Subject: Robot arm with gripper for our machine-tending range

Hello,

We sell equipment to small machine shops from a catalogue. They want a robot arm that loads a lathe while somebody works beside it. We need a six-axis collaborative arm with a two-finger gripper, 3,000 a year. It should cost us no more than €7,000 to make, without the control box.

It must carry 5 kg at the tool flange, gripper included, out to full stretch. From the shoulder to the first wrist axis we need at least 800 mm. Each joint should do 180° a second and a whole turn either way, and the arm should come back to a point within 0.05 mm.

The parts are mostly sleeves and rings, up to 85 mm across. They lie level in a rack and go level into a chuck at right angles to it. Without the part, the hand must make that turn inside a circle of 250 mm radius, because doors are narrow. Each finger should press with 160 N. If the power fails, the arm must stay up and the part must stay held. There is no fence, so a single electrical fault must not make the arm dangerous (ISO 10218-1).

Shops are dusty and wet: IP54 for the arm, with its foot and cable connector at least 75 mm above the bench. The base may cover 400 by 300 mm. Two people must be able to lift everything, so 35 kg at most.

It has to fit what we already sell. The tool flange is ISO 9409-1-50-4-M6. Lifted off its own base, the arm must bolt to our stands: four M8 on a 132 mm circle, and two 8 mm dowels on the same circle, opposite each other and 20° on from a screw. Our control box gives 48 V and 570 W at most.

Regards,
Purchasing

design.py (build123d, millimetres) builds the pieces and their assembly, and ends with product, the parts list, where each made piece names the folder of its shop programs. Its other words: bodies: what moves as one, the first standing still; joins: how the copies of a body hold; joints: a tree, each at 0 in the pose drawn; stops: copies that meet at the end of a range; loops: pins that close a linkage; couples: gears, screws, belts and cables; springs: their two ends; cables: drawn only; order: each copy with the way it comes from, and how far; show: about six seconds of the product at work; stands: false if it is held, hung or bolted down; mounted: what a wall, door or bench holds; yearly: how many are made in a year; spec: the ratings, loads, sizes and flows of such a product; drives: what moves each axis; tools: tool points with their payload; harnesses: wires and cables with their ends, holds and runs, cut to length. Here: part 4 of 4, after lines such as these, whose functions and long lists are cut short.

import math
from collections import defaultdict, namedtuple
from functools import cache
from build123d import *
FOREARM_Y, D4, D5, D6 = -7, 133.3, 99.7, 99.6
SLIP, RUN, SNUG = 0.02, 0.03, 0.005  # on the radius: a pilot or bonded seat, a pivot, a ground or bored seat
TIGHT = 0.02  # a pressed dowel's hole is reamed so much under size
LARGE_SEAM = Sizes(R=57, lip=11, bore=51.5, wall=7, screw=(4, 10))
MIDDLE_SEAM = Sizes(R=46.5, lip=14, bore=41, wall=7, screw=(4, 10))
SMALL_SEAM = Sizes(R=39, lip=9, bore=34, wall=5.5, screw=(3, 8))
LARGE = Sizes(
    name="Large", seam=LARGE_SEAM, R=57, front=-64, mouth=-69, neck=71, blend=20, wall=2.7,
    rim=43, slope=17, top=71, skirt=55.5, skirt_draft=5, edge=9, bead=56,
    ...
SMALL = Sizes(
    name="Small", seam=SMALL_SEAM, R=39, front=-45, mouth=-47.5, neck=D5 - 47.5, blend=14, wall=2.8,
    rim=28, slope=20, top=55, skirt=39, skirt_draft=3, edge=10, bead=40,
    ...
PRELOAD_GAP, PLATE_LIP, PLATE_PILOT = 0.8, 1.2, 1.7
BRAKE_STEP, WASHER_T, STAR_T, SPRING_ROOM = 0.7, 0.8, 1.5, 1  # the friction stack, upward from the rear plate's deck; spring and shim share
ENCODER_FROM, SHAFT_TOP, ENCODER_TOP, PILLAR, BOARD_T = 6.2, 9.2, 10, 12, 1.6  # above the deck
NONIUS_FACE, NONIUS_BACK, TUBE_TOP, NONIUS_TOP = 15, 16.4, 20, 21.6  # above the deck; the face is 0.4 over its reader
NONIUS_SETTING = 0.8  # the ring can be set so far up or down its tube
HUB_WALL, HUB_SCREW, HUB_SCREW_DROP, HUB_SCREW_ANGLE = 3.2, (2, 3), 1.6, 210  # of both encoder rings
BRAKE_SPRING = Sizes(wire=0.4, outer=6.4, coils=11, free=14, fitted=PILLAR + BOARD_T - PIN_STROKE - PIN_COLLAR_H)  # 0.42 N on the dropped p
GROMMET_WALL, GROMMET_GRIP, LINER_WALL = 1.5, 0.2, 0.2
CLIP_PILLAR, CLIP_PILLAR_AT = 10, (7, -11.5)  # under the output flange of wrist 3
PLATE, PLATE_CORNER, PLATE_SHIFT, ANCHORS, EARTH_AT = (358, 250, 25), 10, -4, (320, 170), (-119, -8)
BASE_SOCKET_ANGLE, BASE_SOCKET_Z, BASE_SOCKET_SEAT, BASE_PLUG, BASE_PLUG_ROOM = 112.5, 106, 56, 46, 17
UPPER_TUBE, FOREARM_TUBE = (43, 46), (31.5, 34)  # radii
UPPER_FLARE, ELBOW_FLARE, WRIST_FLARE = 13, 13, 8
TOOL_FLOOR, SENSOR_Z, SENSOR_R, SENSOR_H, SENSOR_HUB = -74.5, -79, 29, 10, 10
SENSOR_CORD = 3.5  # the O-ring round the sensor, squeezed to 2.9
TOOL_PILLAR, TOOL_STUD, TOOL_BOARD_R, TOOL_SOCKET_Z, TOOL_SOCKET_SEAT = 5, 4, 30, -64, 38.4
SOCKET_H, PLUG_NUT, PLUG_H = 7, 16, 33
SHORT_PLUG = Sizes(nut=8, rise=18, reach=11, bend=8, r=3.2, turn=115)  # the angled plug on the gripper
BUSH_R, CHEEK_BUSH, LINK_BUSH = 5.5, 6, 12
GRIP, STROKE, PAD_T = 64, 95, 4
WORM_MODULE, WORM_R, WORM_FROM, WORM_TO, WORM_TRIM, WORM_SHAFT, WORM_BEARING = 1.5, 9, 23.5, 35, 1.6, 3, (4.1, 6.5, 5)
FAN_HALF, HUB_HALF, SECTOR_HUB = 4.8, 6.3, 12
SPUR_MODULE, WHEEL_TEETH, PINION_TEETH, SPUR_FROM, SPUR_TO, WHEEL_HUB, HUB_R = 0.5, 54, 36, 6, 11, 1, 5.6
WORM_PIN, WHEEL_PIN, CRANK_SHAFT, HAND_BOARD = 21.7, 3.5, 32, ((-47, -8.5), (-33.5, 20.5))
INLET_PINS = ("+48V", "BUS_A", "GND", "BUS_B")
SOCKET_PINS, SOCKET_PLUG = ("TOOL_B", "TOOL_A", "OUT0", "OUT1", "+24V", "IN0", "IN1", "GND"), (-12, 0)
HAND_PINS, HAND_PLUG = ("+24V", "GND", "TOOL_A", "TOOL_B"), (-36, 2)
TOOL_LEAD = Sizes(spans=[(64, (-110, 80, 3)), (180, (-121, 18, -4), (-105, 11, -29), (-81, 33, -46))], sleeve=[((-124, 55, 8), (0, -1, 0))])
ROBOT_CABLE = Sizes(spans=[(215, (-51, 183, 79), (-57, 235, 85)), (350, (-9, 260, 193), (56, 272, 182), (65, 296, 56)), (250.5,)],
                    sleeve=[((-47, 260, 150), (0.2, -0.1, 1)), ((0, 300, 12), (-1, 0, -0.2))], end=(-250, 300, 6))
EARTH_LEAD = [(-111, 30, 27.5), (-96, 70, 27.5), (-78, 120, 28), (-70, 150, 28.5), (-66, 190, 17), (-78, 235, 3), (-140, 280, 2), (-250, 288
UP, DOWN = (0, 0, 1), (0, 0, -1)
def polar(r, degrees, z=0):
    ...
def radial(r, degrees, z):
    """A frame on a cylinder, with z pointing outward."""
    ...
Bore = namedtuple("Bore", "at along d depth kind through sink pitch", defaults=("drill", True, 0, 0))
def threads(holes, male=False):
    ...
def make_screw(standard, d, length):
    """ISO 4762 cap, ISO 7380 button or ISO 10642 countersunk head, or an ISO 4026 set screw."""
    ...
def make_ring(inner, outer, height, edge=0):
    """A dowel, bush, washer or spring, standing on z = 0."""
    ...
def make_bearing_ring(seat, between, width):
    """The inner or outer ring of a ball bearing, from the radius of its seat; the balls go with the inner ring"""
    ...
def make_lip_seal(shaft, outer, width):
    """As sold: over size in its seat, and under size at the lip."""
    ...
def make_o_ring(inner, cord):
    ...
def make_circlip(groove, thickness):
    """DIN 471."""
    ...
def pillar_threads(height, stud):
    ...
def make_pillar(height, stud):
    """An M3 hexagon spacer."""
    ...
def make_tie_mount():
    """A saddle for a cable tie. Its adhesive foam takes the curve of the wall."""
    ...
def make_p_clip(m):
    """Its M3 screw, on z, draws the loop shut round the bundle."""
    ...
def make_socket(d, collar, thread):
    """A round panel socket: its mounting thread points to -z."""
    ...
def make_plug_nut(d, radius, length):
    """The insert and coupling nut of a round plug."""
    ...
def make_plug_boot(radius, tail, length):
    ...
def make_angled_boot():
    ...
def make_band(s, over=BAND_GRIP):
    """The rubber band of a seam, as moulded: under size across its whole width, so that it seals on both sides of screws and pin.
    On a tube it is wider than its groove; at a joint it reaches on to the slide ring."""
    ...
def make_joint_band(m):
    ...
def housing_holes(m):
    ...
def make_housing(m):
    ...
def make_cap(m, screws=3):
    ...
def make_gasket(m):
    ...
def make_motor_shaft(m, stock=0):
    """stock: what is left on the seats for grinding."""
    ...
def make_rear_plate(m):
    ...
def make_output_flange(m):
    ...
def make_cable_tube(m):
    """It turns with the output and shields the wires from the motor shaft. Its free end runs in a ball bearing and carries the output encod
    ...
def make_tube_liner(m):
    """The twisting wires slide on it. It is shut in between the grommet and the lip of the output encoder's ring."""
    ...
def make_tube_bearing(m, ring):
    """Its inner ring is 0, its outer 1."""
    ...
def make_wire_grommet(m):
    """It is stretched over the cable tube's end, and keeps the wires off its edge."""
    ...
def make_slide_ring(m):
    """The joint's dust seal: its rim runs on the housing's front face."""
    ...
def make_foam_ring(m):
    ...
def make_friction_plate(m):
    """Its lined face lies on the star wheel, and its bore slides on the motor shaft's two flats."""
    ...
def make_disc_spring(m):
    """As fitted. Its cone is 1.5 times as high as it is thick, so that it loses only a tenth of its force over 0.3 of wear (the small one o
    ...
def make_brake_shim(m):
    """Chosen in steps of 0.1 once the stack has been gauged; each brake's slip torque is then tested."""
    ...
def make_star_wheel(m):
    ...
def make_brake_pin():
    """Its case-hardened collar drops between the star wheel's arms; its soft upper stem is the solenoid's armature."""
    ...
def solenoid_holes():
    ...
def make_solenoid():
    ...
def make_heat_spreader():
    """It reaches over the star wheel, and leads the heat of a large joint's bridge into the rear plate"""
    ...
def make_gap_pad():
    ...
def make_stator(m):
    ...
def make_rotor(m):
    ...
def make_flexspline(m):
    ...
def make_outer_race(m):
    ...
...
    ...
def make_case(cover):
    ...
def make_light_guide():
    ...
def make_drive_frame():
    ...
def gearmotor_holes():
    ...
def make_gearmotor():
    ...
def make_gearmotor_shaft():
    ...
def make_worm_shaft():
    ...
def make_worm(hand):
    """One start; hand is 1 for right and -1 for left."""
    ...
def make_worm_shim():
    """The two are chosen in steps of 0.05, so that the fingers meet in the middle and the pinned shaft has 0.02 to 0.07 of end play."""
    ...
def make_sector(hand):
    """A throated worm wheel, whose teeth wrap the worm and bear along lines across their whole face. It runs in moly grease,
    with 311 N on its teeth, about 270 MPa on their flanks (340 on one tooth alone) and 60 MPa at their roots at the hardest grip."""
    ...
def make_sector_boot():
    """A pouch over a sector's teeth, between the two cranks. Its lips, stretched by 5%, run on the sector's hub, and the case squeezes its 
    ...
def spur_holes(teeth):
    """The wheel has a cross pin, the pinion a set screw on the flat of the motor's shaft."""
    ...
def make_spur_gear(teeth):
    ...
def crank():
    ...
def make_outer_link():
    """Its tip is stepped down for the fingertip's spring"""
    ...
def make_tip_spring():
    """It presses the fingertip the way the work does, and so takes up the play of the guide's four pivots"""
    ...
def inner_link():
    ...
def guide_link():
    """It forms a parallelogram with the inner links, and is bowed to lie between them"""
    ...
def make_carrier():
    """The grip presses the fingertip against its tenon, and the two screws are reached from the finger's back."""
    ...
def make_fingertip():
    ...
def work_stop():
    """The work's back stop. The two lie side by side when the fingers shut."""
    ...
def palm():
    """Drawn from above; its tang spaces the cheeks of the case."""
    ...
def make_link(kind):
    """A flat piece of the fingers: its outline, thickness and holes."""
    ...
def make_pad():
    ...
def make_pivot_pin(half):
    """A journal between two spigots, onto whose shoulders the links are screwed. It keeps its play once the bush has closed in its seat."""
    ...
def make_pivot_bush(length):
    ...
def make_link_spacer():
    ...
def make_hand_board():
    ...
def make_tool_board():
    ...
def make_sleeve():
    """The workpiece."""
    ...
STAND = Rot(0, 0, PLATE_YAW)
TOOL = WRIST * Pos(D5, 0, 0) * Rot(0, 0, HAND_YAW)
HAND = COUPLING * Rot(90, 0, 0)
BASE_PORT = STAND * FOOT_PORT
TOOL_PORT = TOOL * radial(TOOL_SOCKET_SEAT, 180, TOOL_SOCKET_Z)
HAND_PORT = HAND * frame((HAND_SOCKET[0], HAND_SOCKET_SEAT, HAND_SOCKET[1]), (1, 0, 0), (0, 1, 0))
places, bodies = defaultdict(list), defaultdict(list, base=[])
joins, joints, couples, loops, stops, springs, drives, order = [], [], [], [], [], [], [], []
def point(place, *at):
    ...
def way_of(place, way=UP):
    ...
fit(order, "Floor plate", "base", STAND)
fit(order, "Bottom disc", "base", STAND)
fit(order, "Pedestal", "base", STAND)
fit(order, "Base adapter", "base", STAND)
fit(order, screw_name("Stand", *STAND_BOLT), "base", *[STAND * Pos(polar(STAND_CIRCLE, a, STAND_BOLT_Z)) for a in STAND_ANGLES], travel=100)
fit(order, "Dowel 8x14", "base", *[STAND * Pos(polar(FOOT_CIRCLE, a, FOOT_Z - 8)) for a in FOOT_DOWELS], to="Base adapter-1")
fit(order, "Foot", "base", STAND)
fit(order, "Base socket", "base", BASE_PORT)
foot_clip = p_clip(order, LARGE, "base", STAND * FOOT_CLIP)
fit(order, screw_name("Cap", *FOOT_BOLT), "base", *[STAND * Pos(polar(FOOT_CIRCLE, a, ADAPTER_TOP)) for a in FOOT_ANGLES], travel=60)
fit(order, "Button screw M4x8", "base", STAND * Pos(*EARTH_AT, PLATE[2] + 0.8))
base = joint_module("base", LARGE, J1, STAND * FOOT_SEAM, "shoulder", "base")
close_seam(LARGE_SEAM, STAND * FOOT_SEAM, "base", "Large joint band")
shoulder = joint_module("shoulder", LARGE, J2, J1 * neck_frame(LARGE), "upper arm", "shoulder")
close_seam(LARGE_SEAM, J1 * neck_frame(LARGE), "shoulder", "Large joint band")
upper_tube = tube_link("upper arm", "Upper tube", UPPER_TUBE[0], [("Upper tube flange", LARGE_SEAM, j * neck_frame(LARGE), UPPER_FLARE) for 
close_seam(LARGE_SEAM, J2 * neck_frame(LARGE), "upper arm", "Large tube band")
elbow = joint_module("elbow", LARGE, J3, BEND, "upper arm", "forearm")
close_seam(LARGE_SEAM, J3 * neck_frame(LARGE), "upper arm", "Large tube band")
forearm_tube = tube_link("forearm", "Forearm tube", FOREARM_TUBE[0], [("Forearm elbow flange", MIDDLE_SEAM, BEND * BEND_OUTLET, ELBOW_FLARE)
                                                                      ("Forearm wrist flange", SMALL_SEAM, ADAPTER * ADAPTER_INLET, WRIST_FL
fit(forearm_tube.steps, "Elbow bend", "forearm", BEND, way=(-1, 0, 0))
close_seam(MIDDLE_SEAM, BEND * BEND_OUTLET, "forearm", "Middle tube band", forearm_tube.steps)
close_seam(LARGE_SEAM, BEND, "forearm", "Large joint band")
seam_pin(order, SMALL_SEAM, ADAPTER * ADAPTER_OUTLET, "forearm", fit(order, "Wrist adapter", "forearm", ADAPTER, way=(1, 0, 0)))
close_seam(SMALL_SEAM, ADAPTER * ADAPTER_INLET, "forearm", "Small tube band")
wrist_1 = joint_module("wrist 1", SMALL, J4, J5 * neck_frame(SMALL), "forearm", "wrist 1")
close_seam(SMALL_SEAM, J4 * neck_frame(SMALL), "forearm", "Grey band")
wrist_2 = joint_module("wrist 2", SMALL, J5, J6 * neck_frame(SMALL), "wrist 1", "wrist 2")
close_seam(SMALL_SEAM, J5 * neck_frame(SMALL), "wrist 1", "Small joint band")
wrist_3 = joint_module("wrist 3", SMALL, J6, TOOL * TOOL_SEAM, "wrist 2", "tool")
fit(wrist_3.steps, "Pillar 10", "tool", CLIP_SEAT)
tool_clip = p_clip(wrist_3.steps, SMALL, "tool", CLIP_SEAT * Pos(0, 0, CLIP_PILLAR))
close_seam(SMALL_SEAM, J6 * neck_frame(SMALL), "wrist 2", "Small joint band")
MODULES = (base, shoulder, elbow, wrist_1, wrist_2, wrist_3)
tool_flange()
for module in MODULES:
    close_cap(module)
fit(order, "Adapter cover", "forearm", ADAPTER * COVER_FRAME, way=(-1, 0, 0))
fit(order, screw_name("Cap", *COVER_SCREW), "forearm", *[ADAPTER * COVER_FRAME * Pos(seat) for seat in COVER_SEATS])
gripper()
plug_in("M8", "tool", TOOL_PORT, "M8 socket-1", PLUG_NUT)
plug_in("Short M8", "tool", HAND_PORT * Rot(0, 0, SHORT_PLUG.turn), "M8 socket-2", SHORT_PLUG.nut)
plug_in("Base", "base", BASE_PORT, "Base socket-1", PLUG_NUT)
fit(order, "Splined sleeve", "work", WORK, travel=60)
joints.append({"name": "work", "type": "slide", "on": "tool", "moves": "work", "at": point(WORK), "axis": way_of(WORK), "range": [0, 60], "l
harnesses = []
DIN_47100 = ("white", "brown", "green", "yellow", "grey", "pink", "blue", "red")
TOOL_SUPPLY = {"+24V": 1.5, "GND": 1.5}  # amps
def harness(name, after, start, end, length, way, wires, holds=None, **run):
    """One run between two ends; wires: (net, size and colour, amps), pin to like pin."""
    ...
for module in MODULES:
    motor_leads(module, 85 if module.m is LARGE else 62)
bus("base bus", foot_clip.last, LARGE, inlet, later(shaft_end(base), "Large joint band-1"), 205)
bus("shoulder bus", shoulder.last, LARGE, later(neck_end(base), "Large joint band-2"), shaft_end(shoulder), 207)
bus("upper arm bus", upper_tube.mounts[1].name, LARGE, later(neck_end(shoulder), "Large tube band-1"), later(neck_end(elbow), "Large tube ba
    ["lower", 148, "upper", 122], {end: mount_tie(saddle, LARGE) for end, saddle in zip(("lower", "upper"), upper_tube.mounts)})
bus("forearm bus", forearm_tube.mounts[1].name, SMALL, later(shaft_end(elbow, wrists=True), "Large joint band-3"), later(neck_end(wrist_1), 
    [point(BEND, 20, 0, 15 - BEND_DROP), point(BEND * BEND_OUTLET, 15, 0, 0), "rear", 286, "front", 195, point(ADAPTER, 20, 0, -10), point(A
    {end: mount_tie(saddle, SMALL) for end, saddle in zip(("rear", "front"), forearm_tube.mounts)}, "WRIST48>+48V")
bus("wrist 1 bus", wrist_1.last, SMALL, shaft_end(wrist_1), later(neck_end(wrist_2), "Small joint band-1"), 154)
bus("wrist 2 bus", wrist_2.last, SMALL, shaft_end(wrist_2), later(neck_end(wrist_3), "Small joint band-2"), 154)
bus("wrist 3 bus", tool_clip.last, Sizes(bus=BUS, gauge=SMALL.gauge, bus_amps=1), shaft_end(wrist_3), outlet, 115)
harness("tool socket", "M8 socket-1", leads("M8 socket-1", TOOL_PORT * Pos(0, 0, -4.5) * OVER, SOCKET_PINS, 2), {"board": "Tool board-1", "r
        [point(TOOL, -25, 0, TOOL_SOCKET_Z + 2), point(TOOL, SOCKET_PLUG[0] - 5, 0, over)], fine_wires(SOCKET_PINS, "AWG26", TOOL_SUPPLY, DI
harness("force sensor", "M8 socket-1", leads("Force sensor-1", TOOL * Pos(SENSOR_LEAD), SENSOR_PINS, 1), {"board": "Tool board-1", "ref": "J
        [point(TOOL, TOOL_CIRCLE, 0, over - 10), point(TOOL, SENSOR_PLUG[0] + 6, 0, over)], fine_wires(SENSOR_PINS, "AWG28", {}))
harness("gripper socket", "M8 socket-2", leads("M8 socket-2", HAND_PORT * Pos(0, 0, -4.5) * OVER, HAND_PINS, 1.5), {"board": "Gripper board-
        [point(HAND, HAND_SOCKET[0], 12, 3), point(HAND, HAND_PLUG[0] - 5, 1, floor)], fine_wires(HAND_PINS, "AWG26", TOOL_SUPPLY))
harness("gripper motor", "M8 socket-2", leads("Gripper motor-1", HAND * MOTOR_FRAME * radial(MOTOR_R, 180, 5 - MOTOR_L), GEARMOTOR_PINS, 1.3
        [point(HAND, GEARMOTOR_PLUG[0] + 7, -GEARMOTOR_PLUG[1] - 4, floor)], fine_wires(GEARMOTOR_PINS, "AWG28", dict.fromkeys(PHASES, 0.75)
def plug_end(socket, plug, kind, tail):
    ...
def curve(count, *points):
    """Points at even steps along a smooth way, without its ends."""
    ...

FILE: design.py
def screened_lead(name, start, end, place, way, kind, d, cores):
    """A jacketed cable with RS-485 on a twisted pair, in a braid that is clamped all round in its plugs' shells; cores: (net, pin, colour, amps)."""
    holds = {f"sleeve {k}": {"at": point(place, *at), "along": way_of(place, along)} for k, (at, along) in enumerate(way.sleeve, 1)}
    marks = ["a", *holds, "b"]
    runs = [{"via": [a, length, *[point(place, *p) for p in points], b]} for a, b, (length, *points) in zip(marks, marks[1:], way.spans)]
    runs[1]["cover"] = "sleeve"
    harnesses.append({"name": name, "ends": {"a": start, "b": end}, "holds": holds, "runs": runs,
                      "cables": [{"kind": kind, "d": d, "from": "a", "to": "b", "cores": [[net, str(pin), str(pin), colour, amps] for net, pin, colour, amps in cores]}]})


start = plug_end("M8 socket-1", "M8 plug boot-1", "M8 8", TOOL_PORT * Pos(0, 0, SOCKET_H + PLUG_H))
end = plug_end("M8 socket-2", "Short M8 plug boot-1", "M8 8", HAND_PORT * radial(SHORT_PLUG.reach, SHORT_PLUG.turn, SOCKET_H + SHORT_PLUG.nut + SHORT_PLUG.rise))
screened_lead("tool lead", start, end, HAND, TOOL_LEAD, "4x0.14 screened twisted-pair robot cable", 4.4,
              [(net, k, colour, TOOL_SUPPLY.get(net, 0.05)) for k, (net, colour) in enumerate(zip(SOCKET_PINS, DIN_47100), 1) if net in HAND_PINS])

# The robot cable and the earth lead lie as they fall, and go on along the floor to the control box; of their 6 m only the first 0.8 and 0.4 are laid
start, end = plug_end("Base socket-1", "Base plug boot-1", "M12 power", BASE_PORT * Pos(0, 0, SOCKET_H + BASE_PLUG)), {"by": "open", "at": list(ROBOT_CABLE.end), "out": [1, 0, 0]}
screened_lead("robot cable", start, end, Location(), ROBOT_CABLE, "2x1.5+2x0.34 screened twisted-pair robot cable", 7.4,
              zip(INLET_PINS, range(1, 5), ("brown 1.5 mm2", "white 0.34 mm2", "blue 1.5 mm2", "black 0.34 mm2"), (LARGE.bus_amps, 0.05) * 2))
start = {"on": "Floor plate-1", "by": "ring M4", "at": point(STAND, *EARTH_AT, PLATE[2]), "out": list(polar(1, 70)), "row": list(UP)}
harness("earth lead", "Button screw M4x8-1", start, end | {"at": list(EARTH_LEAD[-1])}, 420, curve(18, *EARTH_LEAD), [("PE", "2.5 mm2 black", 0)], dressed=True)

# Rails. 48 V PELV, 12 A comes from the control box's breaker by the robot cable, and is looped with the RS-485 pair through the three
#   large drive boards, on three AWG22 wires and three contacts a pole. Behind a slow 5 A fuse on the elbow's board it goes on through
#   the wrists, which take 4.5 A, and to the tool board, on two AWG26 wires a pole. Each drive board makes 12 V, 0.6 A for its gate
#   drivers, steps that down to 5 V, and from the 5 V makes twice 3.3 V, 0.15 A each. The tool board, behind a 2 A fuse, makes 24 V for the
#   tool socket, behind a 1.5 A resettable fuse, and from that 3.3 V for the force sensor; the gripper board makes its 3.3 V from the tool lead.
# Braking energy. Lowering the loaded arm returns 95 W at 60 degrees a second, and 290 W at 180. The control box needs a chopper on the arm's
#   side of its contactors, fed from that rail: at 50 V it lays 4.7 ohm (530 W, 100 W mean) across the rail, and lets go at 49.5 V. With
#   0.2 ohm of cable, 290 W then lift the boards to 51.2 V, which is under their 53 V trip. An SMAJ51A on each drive board and on the tool
#   board clips spikes at 82 V at most; all that lies on the rail bears 100 V, or is cut off from it over 56 V.
# Motors. Each has six CSD19537Q3 (100 V) on its own board, and its leads on J3. At 0.17 N m/A the large ones take 9 A rated and 11 A
#   peak, through pours on four layers and an MR30 (15 A, 30 A peak); the small ones take 1 A and 2 A. The controller limits the current
#   by a shunt in each phase, and trips on the winding's heat, which it works out from that current and the board's thermistor.
#   A large bridge's 4 W go by gap pad and heat spreader to the housing.
# Brakes. Each solenoid (190 ohm) is soldered into its board and has two low-side switches in series and a diode. It pulls in for 0.1 s
#   at 0.25 A, with 1.5 N hot against the spring's 0.42 N, and is then chopped to a quarter of that: 0.75 W, 1.7 N against 0.69 N.
#   Each star wheel lies between two friction plates that the shaft's flats drive, and slips at 1.8 or 0.39 N m (240 and 52 N m at the
#   joints); the outstretched arm with its payload turns it, back through the gear at 75%, with 0.93 or 0.12 N m.
# Encoders. An AEDR-8712 under each board reads the motor's optical code wheel, and an iC-MU on top of it the output's magnet ring.
#   Solder pins are cropped to 1.2 to clear the wheel.
# Second channel. Beside its STM32G431 each joint has an STM32C011 with its own regulator and RS-485 transceiver. Both read the two encoders
#   and the three phase currents, which must add up to nothing, and both report to the control box in numbered frames with a checksum.
#   If they differ, a limit of position, speed or torque is passed or a frame is late, the monitor takes the gate drivers' 12 V away and
#   drops the brake pin; the controller does the like by its PWM and the brake's other switch.
# Gripper. A DRV8313, limited to 1.5 A, drives the brushless gearmotor; its three Hall sensors share the motor's plug.
# Stop. On an emergency stop the drives slow the arm; then, or at once on a fault, the control box's two contactors open the 48 V and hold
#   the chopper on, so that no turning motor can keep the rail up. Under 44 V, and over 53 V should the chopper fail, each board's window
#   comparator drops its brake pin, without software.
cables = [{"d": 2.6, "finish": "black rubber",  # the tool lead's retaining cord
           "through": [["tool", point(HAND, -77, 87, 0), way_of(HAND, (-0.9, -0.4, 0))], ["tool", point(HAND, *TOOL_LEAD.sleeve[0][0]), way_of(HAND, (-0.7, -0.7, 0.1))]]}]

if __name__ == "__main__":
    assembly = Compound(children=[
        places["Floor plate"][0] * make_floor_plate(),  # Floor plate-1
        places["Bottom disc"][0] * make_bottom_disc(),  # Bottom disc-1
        places["Pedestal"][0] * make_pedestal(),  # Pedestal-1
        places["Base socket"][0] * make_socket(12, 8, 9),  # Base socket-1
        places["Base adapter"][0] * make_base_adapter(),  # Base adapter-1
        *[at * make_screw("ISO4762", 8, 70) for at in places["Stand screw M8x70"]],  # Stand screw M8x70
        *[at * make_ring(0, 4, 14, 0.3) for at in places["Dowel 8x14"]],  # Dowel 8x14
        places["Foot"][0] * make_foot(),  # Foot-1
        *[at * make_tie_mount() for at in places["Tie mount"]],  # Tie mount
        places["Large P-clip"][0] * make_p_clip(LARGE),  # Large P-clip-1
        *[at * make_screw("ISO4762", 8, 25) for at in places["Cap screw M8x25"]],  # Cap screw M8x25
        places["Button screw M4x8"][0] * make_screw("ISO7380", 4, 8),  # Button screw M4x8-1
        *[at * make_housing(LARGE) for at in places["Large housing"]],  # Large housing
        *[at * make_stator(LARGE) for at in places["Large stator"]],  # Large stator
        *[at * make_motor_shaft(LARGE) for at in places["Large motor shaft"]],  # Large motor shaft
        *[at * make_rotor(LARGE) for at in places["Large rotor"]],  # Large rotor
        *[at * make_bearing_ring(LARGE.bearing[0], LARGE.inner_ring, LARGE.bearing[2]) for at in places["Large bearing inner ring"]],  # Large bearing inner ring
        *[at * make_bearing_ring(LARGE.bearing[1], LARGE.inner_ring, LARGE.bearing[2]) for at in places["Large bearing outer ring"]],  # Large bearing outer ring
        *[at * make_ring(LARGE.bearing[1] - 2.2, LARGE.bearing[1] - 0.2, PRELOAD_GAP) for at in places["Large preload spring"]],  # Large preload spring
        *[at * make_rear_plate(LARGE) for at in places["Large rear plate"]],  # Large rear plate
        *[at * make_pillar(PILLAR, 8) for at in places["Pillar 12"]],  # Pillar 12
        *[at * make_lip_seal(*LARGE.seal) for at in places["Large shaft seal"]],  # Large shaft seal
        *[at * make_wave_generator(LARGE) for at in places["Large wave generator"]],  # Large wave generator
        *[at * make_flexspline(LARGE) for at in places["Large flexspline"]],  # Large flexspline
        *[at * make_outer_race(LARGE) for at in places["Large outer race"]],  # Large outer race
        *[at * make_inner_race(LARGE) for at in places["Large inner race"]],  # Large inner race
        *[at * make_circular_spline(LARGE) for at in places["Large circular spline"]],  # Large circular spline
        *[at * make_screw("ISO4762", 4, 30) for at in places["Gear screw M4x30"]],  # Gear screw M4x30
        *[at * make_output_flange(LARGE) for at in places["Large output flange"]],  # Large output flange
        *[at * make_lip_seal(*LARGE.nose_seal) for at in places["Large nose seal"]],  # Large nose seal
        *[at * make_cable_tube(LARGE) for at in places["Large cable tube"]],  # Large cable tube
        *[at * make_wire_grommet(LARGE) for at in places["Large wire grommet"]],  # Large wire grommet
        *[at * make_tube_liner(LARGE) for at in places["Large tube liner"]],  # Large tube liner
        *[at * make_ring(0, 1.5, 8, 0.3) for at in places["Dowel 3x8"]],  # Dowel 3x8
        *[at * make_foam_ring(LARGE) for at in places["Large foam ring"]],  # Large foam ring
        *[at * make_slide_ring(LARGE) for at in places["Large slide ring"]],  # Large slide ring
        *[at * make_screw("ISO4762", 4, 16) for at in places["Gear screw M4x16"]],  # Gear screw M4x16
        *[at * make_friction_plate(LARGE) for at in places["Large friction plate"]],  # Large friction plate
        *[at * make_star_wheel(LARGE) for at in places["Large star wheel"]],  # Large star wheel
        *[at * make_disc_spring(LARGE) for at in places["Large brake disc spring"]],  # Large brake disc spring
        *[at * make_brake_shim(LARGE) for at in places["Large brake shim"]],  # Large brake shim
        *[at * make_circlip(*LARGE.clip) for at in places["Large circlip"]],  # Large circlip
        *[at * make_tube_bearing(LARGE, 0) for at in places["Large tube bearing inner ring"]],  # Large tube bearing inner ring
        *[at * make_tube_bearing(LARGE, 1) for at in places["Large tube bearing outer ring"]],  # Large tube bearing outer ring
        *[at * make_motor_encoder(LARGE) for at in places["Large motor encoder ring"]],  # Large motor encoder ring
        *[at * make_output_encoder(LARGE) for at in places["Large output encoder ring"]],  # Large output encoder ring
        *[at * make_brake_pin() for at in places["Brake pin"]],  # Brake pin
        *[at * make_ring(BRAKE_SPRING.outer / 2 - BRAKE_SPRING.wire, BRAKE_SPRING.outer / 2, BRAKE_SPRING.fitted) for at in places["Brake spring"]],  # Brake spring
        *[at * make_drive_board(LARGE) for at in places["Large drive board"]],  # Large drive board
        *[at * make_wire_guide(LARGE) for at in places["Large wire guide"]],  # Large wire guide
        *[at * make_solenoid() for at in places["Brake solenoid"]],  # Brake solenoid
        *[at * make_screw("ISO4762", 2, 5) for at in places["Cap screw M2x5"]],  # Cap screw M2x5
        *[at * make_screw("ISO4026", *HUB_SCREW) for at in places["Set screw M2x3"]],  # Set screw M2x3
        *[at * make_heat_spreader() for at in places["Heat spreader"]],  # Heat spreader
        *[at * make_screw("ISO7380", 3, 12) for at in places["Button screw M3x12"]],  # Button screw M3x12
        *[at * make_gap_pad() for at in places["Gap pad"]],  # Gap pad
        *[at * make_screw("ISO4762", 3, 6) for at in places["Cap screw M3x6"]],  # Cap screw M3x6
        *[at * make_screw("ISO10642", 4, 10) for at in places["Sunk screw M4x10"]],  # Sunk screw M4x10
        *[at * make_joint_band(LARGE) for at in places["Large joint band"]],  # Large joint band
        places["Upper tube"][0] * make_upper_tube(),  # Upper tube-1
        *[at * make_tube_flange(LARGE_SEAM, UPPER_TUBE, UPPER_FLARE) for at in places["Upper tube flange"]],  # Upper tube flange
        *[at * make_band(LARGE_SEAM) for at in places["Large tube band"]],  # Large tube band
        places["Elbow bend"][0] * make_elbow_bend(),  # Elbow bend-1
        places["Forearm tube"][0] * make_forearm_tube(),  # Forearm tube-1
        places["Forearm elbow flange"][0] * make_tube_flange(MIDDLE_SEAM, FOREARM_TUBE, ELBOW_FLARE),  # Forearm elbow flange-1
        places["Forearm wrist flange"][0] * make_tube_flange(SMALL_SEAM, FOREARM_TUBE, WRIST_FLARE),  # Forearm wrist flange-1
        places["Middle tube band"][0] * make_band(MIDDLE_SEAM),  # Middle tube band-1
        places["Wrist adapter"][0] * make_wrist_adapter(),  # Wrist adapter-1
        *[at * make_screw("ISO10642", 3, 8) for at in places["Sunk screw M3x8"]],  # Sunk screw M3x8
        places["Small tube band"][0] * make_band(SMALL_SEAM),  # Small tube band-1
        *[at * make_housing(SMALL) for at in places["Small housing"]],  # Small housing
        *[at * make_stator(SMALL) for at in places["Small stator"]],  # Small stator
        *[at * make_motor_shaft(SMALL) for at in places["Small motor shaft"]],  # Small motor shaft
        *[at * make_rotor(SMALL) for at in places["Small rotor"]],  # Small rotor
        *[at * make_bearing_ring(SMALL.bearing[0], SMALL.inner_ring, SMALL.bearing[2]) for at in places["Small bearing inner ring"]],  # Small bearing inner ring
        *[at * make_bearing_ring(SMALL.bearing[1], SMALL.inner_ring, SMALL.bearing[2]) for at in places["Small bearing outer ring"]],  # Small bearing outer ring
        *[at * make_ring(SMALL.bearing[1] - 2.2, SMALL.bearing[1] - 0.2, PRELOAD_GAP) for at in places["Small preload spring"]],  # Small preload spring
        *[at * make_rear_plate(SMALL) for at in places["Small rear plate"]],  # Small rear plate
        *[at * make_lip_seal(*SMALL.seal) for at in places["Small shaft seal"]],  # Small shaft seal
        *[at * make_wave_generator(SMALL) for at in places["Small wave generator"]],  # Small wave generator
        *[at * make_flexspline(SMALL) for at in places["Small flexspline"]],  # Small flexspline
        *[at * make_outer_race(SMALL) for at in places["Small outer race"]],  # Small outer race
        *[at * make_inner_race(SMALL) for at in places["Small inner race"]],  # Small inner race
        *[at * make_circular_spline(SMALL) for at in places["Small circular spline"]],  # Small circular spline
        *[at * make_screw("ISO4762", 3, 20) for at in places["Gear screw M3x20"]],  # Gear screw M3x20
        *[at * make_output_flange(SMALL) for at in places["Small output flange"]],  # Small output flange
        *[at * make_lip_seal(*SMALL.nose_seal) for at in places["Small nose seal"]],  # Small nose seal
        *[at * make_cable_tube(SMALL) for at in places["Small cable tube"]],  # Small cable tube
        *[at * make_wire_grommet(SMALL) for at in places["Small wire grommet"]],  # Small wire grommet
        *[at * make_tube_liner(SMALL) for at in places["Small tube liner"]],  # Small tube liner
        *[at * make_foam_ring(SMALL) for at in places["Small foam ring"]],  # Small foam ring
        *[at * make_slide_ring(SMALL) for at in places["Small slide ring"]],  # Small slide ring
        *[at * make_screw("ISO4762", 3, 12) for at in places["Gear screw M3x12"]],  # Gear screw M3x12
        *[at * make_friction_plate(SMALL) for at in places["Small friction plate"]],  # Small friction plate
        *[at * make_star_wheel(SMALL) for at in places["Small star wheel"]],  # Small star wheel
        *[at * make_disc_spring(SMALL) for at in places["Small brake disc spring"]],  # Small brake disc spring
        *[at * make_brake_shim(SMALL) for at in places["Small brake shim"]],  # Small brake shim
        *[at * make_circlip(*SMALL.clip) for at in places["Small circlip"]],  # Small circlip
        *[at * make_tube_bearing(SMALL, 0) for at in places["Small tube bearing inner ring"]],  # Small tube bearing inner ring
        *[at * make_tube_bearing(SMALL, 1) for at in places["Small tube bearing outer ring"]],  # Small tube bearing outer ring
        *[at * make_motor_encoder(SMALL) for at in places["Small motor encoder ring"]],  # Small motor encoder ring
        *[at * make_output_encoder(SMALL) for at in places["Small output encoder ring"]],  # Small output encoder ring
        *[at * make_drive_board(SMALL) for at in places["Small drive board"]],  # Small drive board
        *[at * make_wire_guide(SMALL) for at in places["Small wire guide"]],  # Small wire guide
        places["Pillar 10"][0] * make_pillar(CLIP_PILLAR, TOOL_STUD),  # Pillar 10-1
        places["Small P-clip"][0] * make_p_clip(SMALL),  # Small P-clip-1
        places["Grey band"][0] * make_band(SMALL_SEAM),  # Grey band-1
        *[at * make_joint_band(SMALL) for at in places["Small joint band"]],  # Small joint band
        places["Tool housing"][0] * make_tool_housing(),  # Tool housing-1
        places["Force sensor"][0] * make_force_sensor(),  # Force sensor-1
        *[at * make_screw("ISO4762", 3, 10) for at in places["Flange screw M3x10"]],  # Flange screw M3x10
        *[at * make_pillar(TOOL_PILLAR, TOOL_STUD) for at in places["Pillar 5"]],  # Pillar 5
        places["Tool board"][0] * make_tool_board(),  # Tool board-1
        *[at * make_screw("ISO4762", 3, 5) for at in places["Cap screw M3x5"]],  # Cap screw M3x5
        *[at * make_socket(8, 5.5, 4.5) for at in places["M8 socket"]],  # M8 socket
        places["Sensor O-ring"][0] * make_o_ring(SENSOR_R, SENSOR_CORD),  # Sensor O-ring-1
        places["Tool plate"][0] * make_tool_plate(),  # Tool plate-1
        places["Dowel 4x8"][0] * make_ring(0, 2, 8, 0.3),  # Dowel 4x8-1
        places["Diamond pin"][0] * make_diamond_pin(),  # Diamond pin-1
        *[at * make_gasket(LARGE) for at in places["Large cap gasket"]],  # Large cap gasket
        *[at * make_cap(LARGE) for at in places["Large cap"]],  # Large cap
        *[at * make_screw("ISO4762", 3, 25) for at in places["Cap screw M3x25"]],  # Cap screw M3x25
        *[at * make_screw("ISO4762", 3, 40) for at in places["Cap screw M3x40"]],  # Cap screw M3x40
        places["Elbow cap"][0] * make_cap(LARGE, 4),  # Elbow cap-1
        places["Cap screw M3x10"][0] * make_screw("ISO4762", 3, 10),  # Cap screw M3x10-1
        *[at * make_gasket(SMALL) for at in places["Small cap gasket"]],  # Small cap gasket
        *[at * make_cap(SMALL) for at in places["Small cap"]],  # Small cap
        *[at * make_screw("ISO4762", 3, 20) for at in places["Cap screw M3x20"]],  # Cap screw M3x20
        *[at * make_screw("ISO4762", 3, 35) for at in places["Cap screw M3x35"]],  # Cap screw M3x35
        places["Adapter cover"][0] * make_adapter_cover(),  # Adapter cover-1
        *[at * make_screw("ISO4762", 3, 30) for at in places["Cap screw M3x30"]],  # Cap screw M3x30
        places["Gripper body"][0] * make_case(cover=False),  # Gripper body-1
        places["Light guide"][0] * make_light_guide(),  # Light guide-1
        *[at * make_ring(3 + RUN, 4 + TIGHT, 5, 0.2) for at in places["Crank bush"]],  # Crank bush
        *[at * make_pivot_bush(CHEEK_BUSH) for at in places["Cheek bush"]],  # Cheek bush
        places["Dowel 3x14"][0] * make_ring(0, 1.5, 14, 0.3),  # Dowel 3x14-1
        *[at * make_ring(0, 1.5, 18, 0.3) for at in places["Dowel 3x18"]],  # Dowel 3x18
        places["Drive frame"][0] * make_drive_frame(),  # Drive frame-1
        places["Gripper motor"][0] * make_gearmotor(),  # Gripper motor-1
        places["Gripper motor shaft"][0] * make_gearmotor_shaft(),  # Gripper motor shaft-1
        *[at * make_screw("ISO10642", 2, 6) for at in places["Sunk screw M2x6"]],  # Sunk screw M2x6
        places["Pinion"][0] * make_spur_gear(PINION_TEETH),  # Pinion-1
        places["Set screw M3x3"][0] * make_screw("ISO4026", 3, 3),  # Set screw M3x3-1
        *[at * make_bearing_ring(WORM_SHAFT, WORM_BEARING[0], WORM_BEARING[2]) for at in places["Worm bearing inner ring"]],  # Worm bearing inner ring
        *[at * make_bearing_ring(WORM_BEARING[1], WORM_BEARING[0], WORM_BEARING[2]) for at in places["Worm bearing outer ring"]],  # Worm bearing outer ring
        places["Spur wheel"][0] * make_spur_gear(WHEEL_TEETH),  # Spur wheel-1
        places["Worm shaft"][0] * make_worm_shaft(),  # Worm shaft-1
        *[at * make_ring(0.45, 0.75, 10) for at in places["Spring pin"]],  # Spring pin
        *[at * make_worm_shim() for at in places["Worm shim"]],  # Worm shim
        places["Right worm"][0] * make_worm(1),  # Right worm-1
        places["Left worm"][0] * make_worm(-1),  # Left worm-1
        *[at * make_screw("ISO7380", 5, 14) for at in places["Button screw M5x14"]],  # Button screw M5x14
        *[at * make_screw("ISO7380", 3, 14) for at in places["Button screw M3x14"]],  # Button screw M3x14
        *[at * make_pillar(PILLAR, 0) for at in places["Spacer 12"]],  # Spacer 12
        *[at * make_screw("ISO7380", 3, 8) for at in places["Button screw M3x8"]],  # Button screw M3x8
        places["Gripper board"][0] * make_hand_board(),  # Gripper board-1
        places["Right sector"][0] * make_sector(1),  # Right sector-1
        *[at * make_sector_boot() for at in places["Sector boot"]],  # Sector boot
        *[at * make_ring(0, 3, CRANK_SHAFT, 0.3) for at in places["Dowel 6x32"]],  # Dowel 6x32
        *[at * make_ring(0, 1.5, 20, 0.3) for at in places["Dowel 3x20"]],  # Dowel 3x20
        *[at * make_link(crank) for at in places["Crank"]],  # Crank
        *[at * make_pivot_pin(HUB_HALF) for at in places["Knuckle pin"]],  # Knuckle pin
        *[at * make_outer_link() for at in places["Outer link"]],  # Outer link
        *[at * make_pivot_bush(LINK_BUSH) for at in places["Link bush"]],  # Link bush

        *[at * make_screw("ISO7380", 4, 5) for at in places["Button screw M4x5"]],  # Button screw M4x5
        *[at * make_screw("ISO7380", 5, 8) for at in places["Button screw M5x8"]],  # Button screw M5x8
        *[at * make_link(guide_link) for at in places["Guide link"]],  # Guide link
        places["Left sector"][0] * make_sector(-1),  # Left sector-1
        places["Gripper cover"][0] * make_case(cover=True),  # Gripper cover-1
        places["Palm"][0] * make_link(palm),  # Palm-1
        *[at * make_screw("ISO10642", 3, 12) for at in places["Sunk screw M3x12"]],  # Sunk screw M3x12
        *[at * make_screw("ISO7380", 3, 35) for at in places["Button screw M3x35"]],  # Button screw M3x35
        *[at * make_screw("ISO7380", 3, 30) for at in places["Button screw M3x30"]],  # Button screw M3x30
        places["Gripper coupling"][0] * make_coupling(),  # Gripper coupling-1
        places["Dowel 6x12"][0] * make_ring(0, 3, 12, 0.3),  # Dowel 6x12-1
        *[at * make_screw("ISO10642", 6, 14) for at in places["Sunk screw M6x14"]],  # Sunk screw M6x14
        *[at * make_screw("ISO4762", 4, 20) for at in places["Flange screw M4x20"]],  # Flange screw M4x20
        *[at * make_carrier() for at in places["Tip carrier"]],  # Tip carrier
        *[at * make_tip_spring() for at in places["Tip spring"]],  # Tip spring
        *[at * make_fingertip() for at in places["Fingertip"]],  # Fingertip
        *[at * make_pad() for at in places["Finger pad"]],  # Finger pad
        *[at * make_link(work_stop) for at in places["Work stop"]],  # Work stop
        *[at * make_screw("ISO10642", 2, 12) for at in places["Sunk screw M2x12"]],  # Sunk screw M2x12
        *[at * make_ring(0, 1.5, 24, 0.3) for at in places["Dowel 3x24"]],  # Dowel 3x24
        *[at * make_pivot_pin(LINK_FACE) for at in places["Pivot pin"]],  # Pivot pin
        *[at * make_link(inner_link) for at in places["Inner link"]],  # Inner link
        *[at * make_link_spacer() for at in places["Link spacer"]],  # Link spacer
        *[at * make_screw("ISO7380", 4, 10) for at in places["Button screw M4x10"]],  # Button screw M4x10
        places["M8 plug nut"][0] * make_plug_nut(8, 5.5, PLUG_NUT),  # M8 plug nut-1
        places["M8 plug boot"][0] * make_plug_boot(4.3, 2.8, PLUG_H - PLUG_NUT),  # M8 plug boot-1
        places["Short M8 plug nut"][0] * make_plug_nut(8, 5.5, SHORT_PLUG.nut),  # Short M8 plug nut-1
        places["Short M8 plug boot"][0] * make_angled_boot(),  # Short M8 plug boot-1
        places["Base plug nut"][0] * make_plug_nut(12, 8, PLUG_NUT),  # Base plug nut-1
        places["Base plug boot"][0] * make_plug_boot(8, 4.7, BASE_PLUG - PLUG_NUT),  # Base plug boot-1
        places["Splined sleeve"][0] * make_sleeve(),  # Splined sleeve-1
    ])


# ================================================================ product
GREY, BLUE, BRIGHT, BLACK_POWDER = "#7d838a paint", "#b4cfee plastic", "aluminium", "#15181e paint"
BLACK, DARK = "#15181e anodised aluminium", "#23272e anodised aluminium"
WROUGHT, DIE_CAST, CAST = "aluminium 6061-T6", "aluminium A380", "aluminium A356"


def made(name, material, finish, holes=(), **more):
    return {name: {"folder": name.lower().replace(" ", "_"), "material": material, "finish": finish, **({"threads": threads(holes)} if threads(holes) else {}), **more}}


def bought(name, what, material, finish, grams=None, **more):
    return {name: {"bought": what, "material": material, "finish": finish, **({"grams": grams} if grams else {}), **more}}


def module_pieces(m, motor, gear, bearing, tube_bearing, grams):
    n, shaft, spring = m.name, f"{2 * m.shaft_end:g}", m.disc_spring
    seal = lambda sizes: f"radial shaft seal NBR {2 * sizes[0]:g}x{2 * sizes[1]:g}x{sizes[2]:g}"
    return {
        **made(f"{n} housing", DIE_CAST, GREY, housing_holes(m)),
        **made(f"{n} cap", "PC-ABS", BLUE),
        **made(f"{n} cap gasket", "foam", "black rubber"),
        **made(f"{n} motor shaft", "alloy steel 42CrMo4", "steel"),
        **made(f"{n} rear plate", DIE_CAST, BRIGHT),
        **made(f"{n} output flange", WROUGHT, BRIGHT),
        **made(f"{n} cable tube", WROUGHT, BRIGHT),
        **made(f"{n} wire guide", "PA6-GF30", "black plastic"),
        **made(f"{n} star wheel", "steel C45", "blackened steel"),
        **made(f"{n} slide ring", "PTFE", "black plastic"),
        **made(f"{n} foam ring", "foam", "black rubber"),  # closed-cell EPDM
        **made(f"{n} joint band", "rubber NBR", "black rubber"),
        **made(f"{n} tube band", "rubber NBR", "black rubber"),
        **made(f"{n} drive board", "FR4", "green plastic"),
        **bought(f"{n} stator", motor, "electrical steel M270-35A", "copper", grams["stator"]),
        **bought(f"{n} rotor", motor, "steel", "steel", grams["rotor"]),
        **bought(f"{n} wave generator", gear, "steel", "steel", grams["wave generator"]),
        **bought(f"{n} flexspline", gear, "steel", "steel", grams["flexspline"]),
        **bought(f"{n} outer race", gear, "steel", "blackened steel", grams["outer race"]),
        **bought(f"{n} inner race", gear, "steel", "steel", grams["inner race"]),
        **bought(f"{n} circular spline", gear, "steel", "steel", grams["circular spline"], threads=threads(circular_spline_holes(m))),
        **bought(f"{n} bearing inner ring", bearing, "steel", "steel"),
        **bought(f"{n} bearing outer ring", bearing, "steel", "steel"),
        **bought(f"{n} tube bearing inner ring", tube_bearing, "steel", "steel"),
        **bought(f"{n} tube bearing outer ring", tube_bearing, "steel", "steel"),
        **bought(f"{n} preload spring", f"wave spring washer for a {2 * m.bearing[1]} bore, free height 1.6, {m.preload} N at {PRELOAD_GAP}", "spring steel", "steel", flexible=True),
        **bought(f"{n} brake disc spring", f"disc spring {2 * m.lining}x{2 * m.shaft_end + 0.4:g}x{spring.thick}, free height {spring.free}, {spring.force} N at {spring.fitted}",
                 "spring steel", "steel", flexible=True),
        **bought(f"{n} brake shim", f"shim ring DIN 988 {shaft}x{2 * m.shim:g}, thickness to suit", "steel", "steel"),
        **bought(f"{n} friction plate", f"dry clutch plate {shaft}x{2 * m.lining}x{WASHER_T} with two flats, sintered bronze on steel, friction 0.35", "sintered bronze", "bronze"),
        **bought(f"{n} circlip", f"circlip DIN 471 {shaft}x{m.clip[1]}", "spring steel", "blackened steel", flexible=True),
        **bought(f"{n} shaft seal", seal(m.seal), "rubber NBR", "black rubber"),
        **bought(f"{n} nose seal", seal(m.nose_seal), "rubber NBR", "black rubber"),
        **bought(f"{n} tube liner", f"thin-wall PTFE sleeving {2 * m.tube[0]:g}x{LINER_WALL}", "PTFE", "white plastic"),
        **bought(f"{n} P-clip", f"nylon P-clip for a {2 * m.bundle:g} mm bundle and an M3 screw", "PA6", "white plastic"),
        **bought(f"{n} wire grommet", f"rubber end grommet for a {2 * m.tube_bearing[0]:g} mm tube", "rubber NBR", "black rubber"),
        **bought(f"{n} motor encoder ring", f"reflective optical code wheel on a set-screw hub, bore {shaft}", "aluminium", BRIGHT, threads=threads(hub_holes(m.shaft_end, SHAFT_TOP))),
        **bought(f"{n} output encoder ring", f"absolute magnetic encoder ring, 32/31 pole pairs, on a set-screw hub, bore {2 * m.tube_bearing[0]:g}", "steel", "dark grey plastic",
                 threads=threads(hub_holes(m.tube_bearing[0], TUBE_TOP - NONIUS_SETTING))),
    }


def fasteners():
    """Gear, flange and stand screws are class 12.9, the others A2-70. Those of the plastic caps have a nylon patch, the rest thread locker."""
    heads = {"Cap": "ISO4762", "Gear": "ISO4762", "Flange": "ISO4762", "Stand": "ISO4762", "Button": "ISO7380", "Sunk": "ISO10642", "Set": "ISO4026", "Dowel": "ISO2338"}
    return {name: {"bought": f"{heads[name.split()[0]]} {name.split()[-1]}", "finish": "blackened steel" if name.startswith(("Gear", "Flange", "Stand", "Dowel 3x24")) else "stainless steel"}
            for name in places if name.split()[0] in heads}


OVER_FLOOR, ON_FLOOR = {"shoulder": -10, "elbow": 3, "wrist 1": 81.5, "wrist 3": 2}, {"shoulder": -14, "elbow": -4.5, "wrist 1": 70}
GEARMOTOR = "flat brushless motor with 35:1 planetary head, 22x40, 24 V 15 W, with Hall sensors, 300 rpm, 0.4 N m"
product = {
    "name": "Six-axis collaborative robot arm with two-finger gripper",
    "yearly": 3000,
    "pieces": {
        **made("Floor plate", WROUGHT, BRIGHT),
        **made("Bottom disc", WROUGHT, BRIGHT),
        **made("Pedestal", WROUGHT, BLACK),
        **made("Base adapter", WROUGHT, BRIGHT),
        **made("Foot", WROUGHT, BRIGHT, foot_holes()),
        **bought("Tie mount", "self-adhesive cable tie mount 16x8", "PA6", "white plastic"),
        **module_pieces(LARGE, "frameless brushless motor 76x26 48 V 475 W, 3030 rpm, 1.5 N m rated, 3 N m peak",
                        "high-torque strain wave reducer size 25, hollow hat type, 101:1, with crossed roller bearing",
                        "ball bearing 6806-2Z 30x42x7", "ball bearing 6702-2Z 15x21x4",
                        {"stator": 505, "rotor": 195, "wave generator": 170, "flexspline": 115, "outer race": 450, "inner race": 350, "circular spline": 225}),
        **module_pieces(SMALL, "frameless brushless motor 50x12 48 V 90 W, 3030 rpm, 0.28 N m rated, 0.8 N m peak",
                        "high-torque strain wave reducer size 14, hollow hat type, 101:1, with crossed roller bearing",
                        "BEARING 6803", "ball bearing MR128-2Z 8x12x3.5",
                        {"stator": 115, "rotor": 37, "wave generator": 38, "flexspline": 42, "outer race": 155, "inner race": 85, "circular spline": 60}),
        **made("Elbow cap", "PC-ABS", BLUE),
        **made("Brake pin", "free-cutting steel 11SMnPb30", "steel"),
        **made("Brake spring", "spring steel", "steel"),
        **bought("Brake solenoid", "open-frame pull solenoid 48 V with solder pins, for a 5 mm coned plunger, 190 ohm, 0.75 W holding", "steel", "zinc steel", 24, threads=threads(solenoid_holes())),
        **made("Heat spreader", "aluminium 6063-T6", BRIGHT),
        **bought("Gap pad", "self-adhesive thermal pad 30x9x1.25, 3 W/mK", "silicone", "dark grey plastic"),
        **bought("Pillar 12", "hexagon standoff M3x12 male-female", "steel", "zinc steel", threads=pillar_threads(PILLAR, 8)),
        **bought("Pillar 10", "hexagon standoff M3x10 male-female", "steel", "zinc steel", threads=pillar_threads(CLIP_PILLAR, TOOL_STUD)),
        **bought("Pillar 5", "hexagon standoff M3x5 male-female", "steel", "zinc steel", threads=pillar_threads(TOOL_PILLAR, TOOL_STUD)),
        **bought("Spacer 12", "hexagon standoff M3x12 female-female", "steel", "zinc steel", threads=pillar_threads(PILLAR, 0)),
        **made("Upper tube", WROUGHT, BRIGHT),
        **made("Upper tube flange", WROUGHT, BRIGHT),
        **made("Elbow bend", CAST, GREY),
        **made("Forearm tube", WROUGHT, BRIGHT),
        **made("Forearm elbow flange", WROUGHT, BRIGHT),
        **made("Forearm wrist flange", WROUGHT, BRIGHT),
        **made("Middle tube band", "rubber NBR", "black rubber"),
        **made("Grey band", "rubber NBR", "#7d838a plastic", folder="small_tube_band"),
        **made("Wrist adapter", CAST, GREY),
        **made("Adapter cover", "PC-ABS", BLUE),
        **made("Tool housing", WROUGHT, BRIGHT, tool_housing_holes()),
        **made("Tool plate", WROUGHT, BRIGHT),
        **made("Tool board", "FR4", "green plastic"),
        **bought("Force sensor", "six-axis force and torque sensor 58x10, 3.3 V, serial output", "aluminium", BRIGHT, 65, threads=threads(force_sensor_holes())),
        **bought("Diamond pin", "shouldered diamond locating pin, hardened and ground, shank 3x4, head 3.98x4", "steel", "steel"),
        "Sensor O-ring": {"bought": f"ORING {2 * SENSOR_R}x{SENSOR_CORD}"},
        **made("Gripper coupling", WROUGHT, BRIGHT),
        **made("Gripper body", DIE_CAST, BLACK_POWDER, case_holes(False)),  # parting and saddle are bedded in liquid gasket
        **made("Gripper cover", DIE_CAST, BLACK_POWDER),
        **made("Light guide", "acrylic", "white plastic"),
        **made("Gripper board", "FR4", "green plastic"),
        **made("Drive frame", WROUGHT, BRIGHT),
        **made("Pinion", "brass C360", "brass", spur_holes(PINION_TEETH)),
        **made("Spur wheel", "steel C45", "steel"),
        **made("Worm shaft", "alloy steel 42CrMo4", "steel"),
        **made("Right worm", "alloy steel 42CrMo4", "steel"),
        **made("Left worm", "alloy steel 42CrMo4", "steel"),
        **made("Right sector", "phosphor bronze", "bronze"),
        **made("Left sector", "phosphor bronze", "bronze"),
        **made("Sector boot", "rubber NBR", "black rubber"),
        **made("Crank", WROUGHT, BLACK),
        **made("Outer link", WROUGHT, DARK),
        **made("Inner link", WROUGHT, DARK),
        **made("Guide link", WROUGHT, BLACK),
        **made("Tip carrier", WROUGHT, DARK),
        **made("Tip spring", "spring steel", "blackened steel", flexible=True),
        **made("Fingertip", WROUGHT, "#41464e anodised aluminium"),
        **made("Work stop", WROUGHT, DARK),
        **made("Palm", WROUGHT, BRIGHT),
        **made("Finger pad", "rubber NBR", "black rubber"),
        **made("Knuckle pin", "stainless steel 303", "stainless steel"),
        **made("Pivot pin", "stainless steel 303", "stainless steel"),
        **made("Link spacer", "stainless steel 303", "stainless steel"),
        **bought("Splined sleeve", "splined sleeve 64x61, the workpiece", "steel", "chrome", prop=True),
        **bought("Gripper motor", GEARMOTOR, "steel", "steel", 85, threads=threads(gearmotor_holes())),
        **bought("Gripper motor shaft", GEARMOTOR, "steel", "steel", 2),
        **bought("Worm bearing inner ring", "BEARING 686", "steel", "steel"),
        **bought("Worm bearing outer ring", "BEARING 686", "steel", "steel"),
        **bought("Worm shim", "shim ring 6x8, thickness to suit", "steel", "steel"),
        **bought("Crank bush", "sintered bronze bush 6x8x5", "sintered bronze", "bronze"),
        **bought("Link bush", "dry-running polymer bush 10x11x12", "PA6-GF30", "dark grey plastic"),
        **bought("Cheek bush", "dry-running polymer bush 10x11x6", "PA6-GF30", "dark grey plastic"),
        **bought("Spring pin", "spring pin ISO 8752 1.5x10", "spring steel", "blackened steel"),
        **bought("Base socket", "shielded M12 power panel socket, L-coded, 4 poles and FE, 63 V 16 A", "brass", "nickel", 14, threads=threads([Bore((0, 0, 0), DOWN, 12, 9, "tap", pitch=1)], True)),
        **bought("Base plug nut", "shielded M12 power plug, L-coded, 4 poles and FE, 63 V 16 A", "brass", "nickel", 14),
        **bought("Base plug boot", "shielded M12 power plug, L-coded, 4 poles and FE, 63 V 16 A", "PA6", "black plastic", 6),
        **bought("M8 socket", "shielded M8 panel socket, 8 poles, 30 V 1.5 A", "brass", "nickel", 4, threads=threads([Bore((0, 0, 0), DOWN, 8, 4.5, "tap", pitch=0.75)], True)),
        **bought("M8 plug nut", "shielded M8 plug, 8 poles, 30 V 1.5 A", "brass", "nickel", 6),
        **bought("M8 plug boot", "shielded M8 plug, 8 poles, 30 V 1.5 A", "PA6", "black plastic", 1),
        **bought("Short M8 plug nut", "angled shielded M8 plug, 8 poles, 30 V 1.5 A", "brass", "nickel", 4),
        **bought("Short M8 plug boot", "angled shielded M8 plug, 8 poles, 30 V 1.5 A", "PA6", "black plastic", 1),
        **fasteners(),
    },
    "bodies": bodies, "joins": joins, "joints": joints, "couples": couples, "loops": loops, "stops": stops, "springs": springs, "drives": drives,
    # With the work out between the fingers, the outstretched shoulder and wrist 1 need 125 and 16 N m: over rated, under peak.
    "tools": [{"on": "Tool plate-1", "at": point(TOOL, 0, 0, -D6), "payload_kg": 5}],
    "harnesses": harnesses, "cables": cables, "order": order,
    "stands": False, "mounted": ["Floor plate-1"],
    "show": [
        {"move": OVER_FLOOR, "seconds": 1.2},
        {"move": ON_FLOOR, "seconds": 0.5},
        {"move": {"grip": round(crank_angle(STROKE), 1)}, "seconds": 0.6},
        {"move": {"grip": 0}, "seconds": 0.6},
        {"move": OVER_FLOOR, "seconds": 0.5},
        {"move": {"base": 60, "shoulder": 18, "elbow": 12, "wrist 1": 30, "wrist 2": 70, "wrist 3": 90}, "seconds": 1.6},
        {"move": {module.name: 0 for module in MODULES}, "seconds": 1.3},
    ],
    "spec": {"grams": 30700, "volts": 48, "watts": 570, "ip": 54, "mates": [["Foot-1", "PCD 132"], ["Tool plate-1", "PCD 50"]],
             "loads": [{"on": "Tool plate-1", "newtons": 50}, {"on": "Fingertip-1", "newtons": 160, "way": way_of(HAND, (0, 1, 0))}]},
}
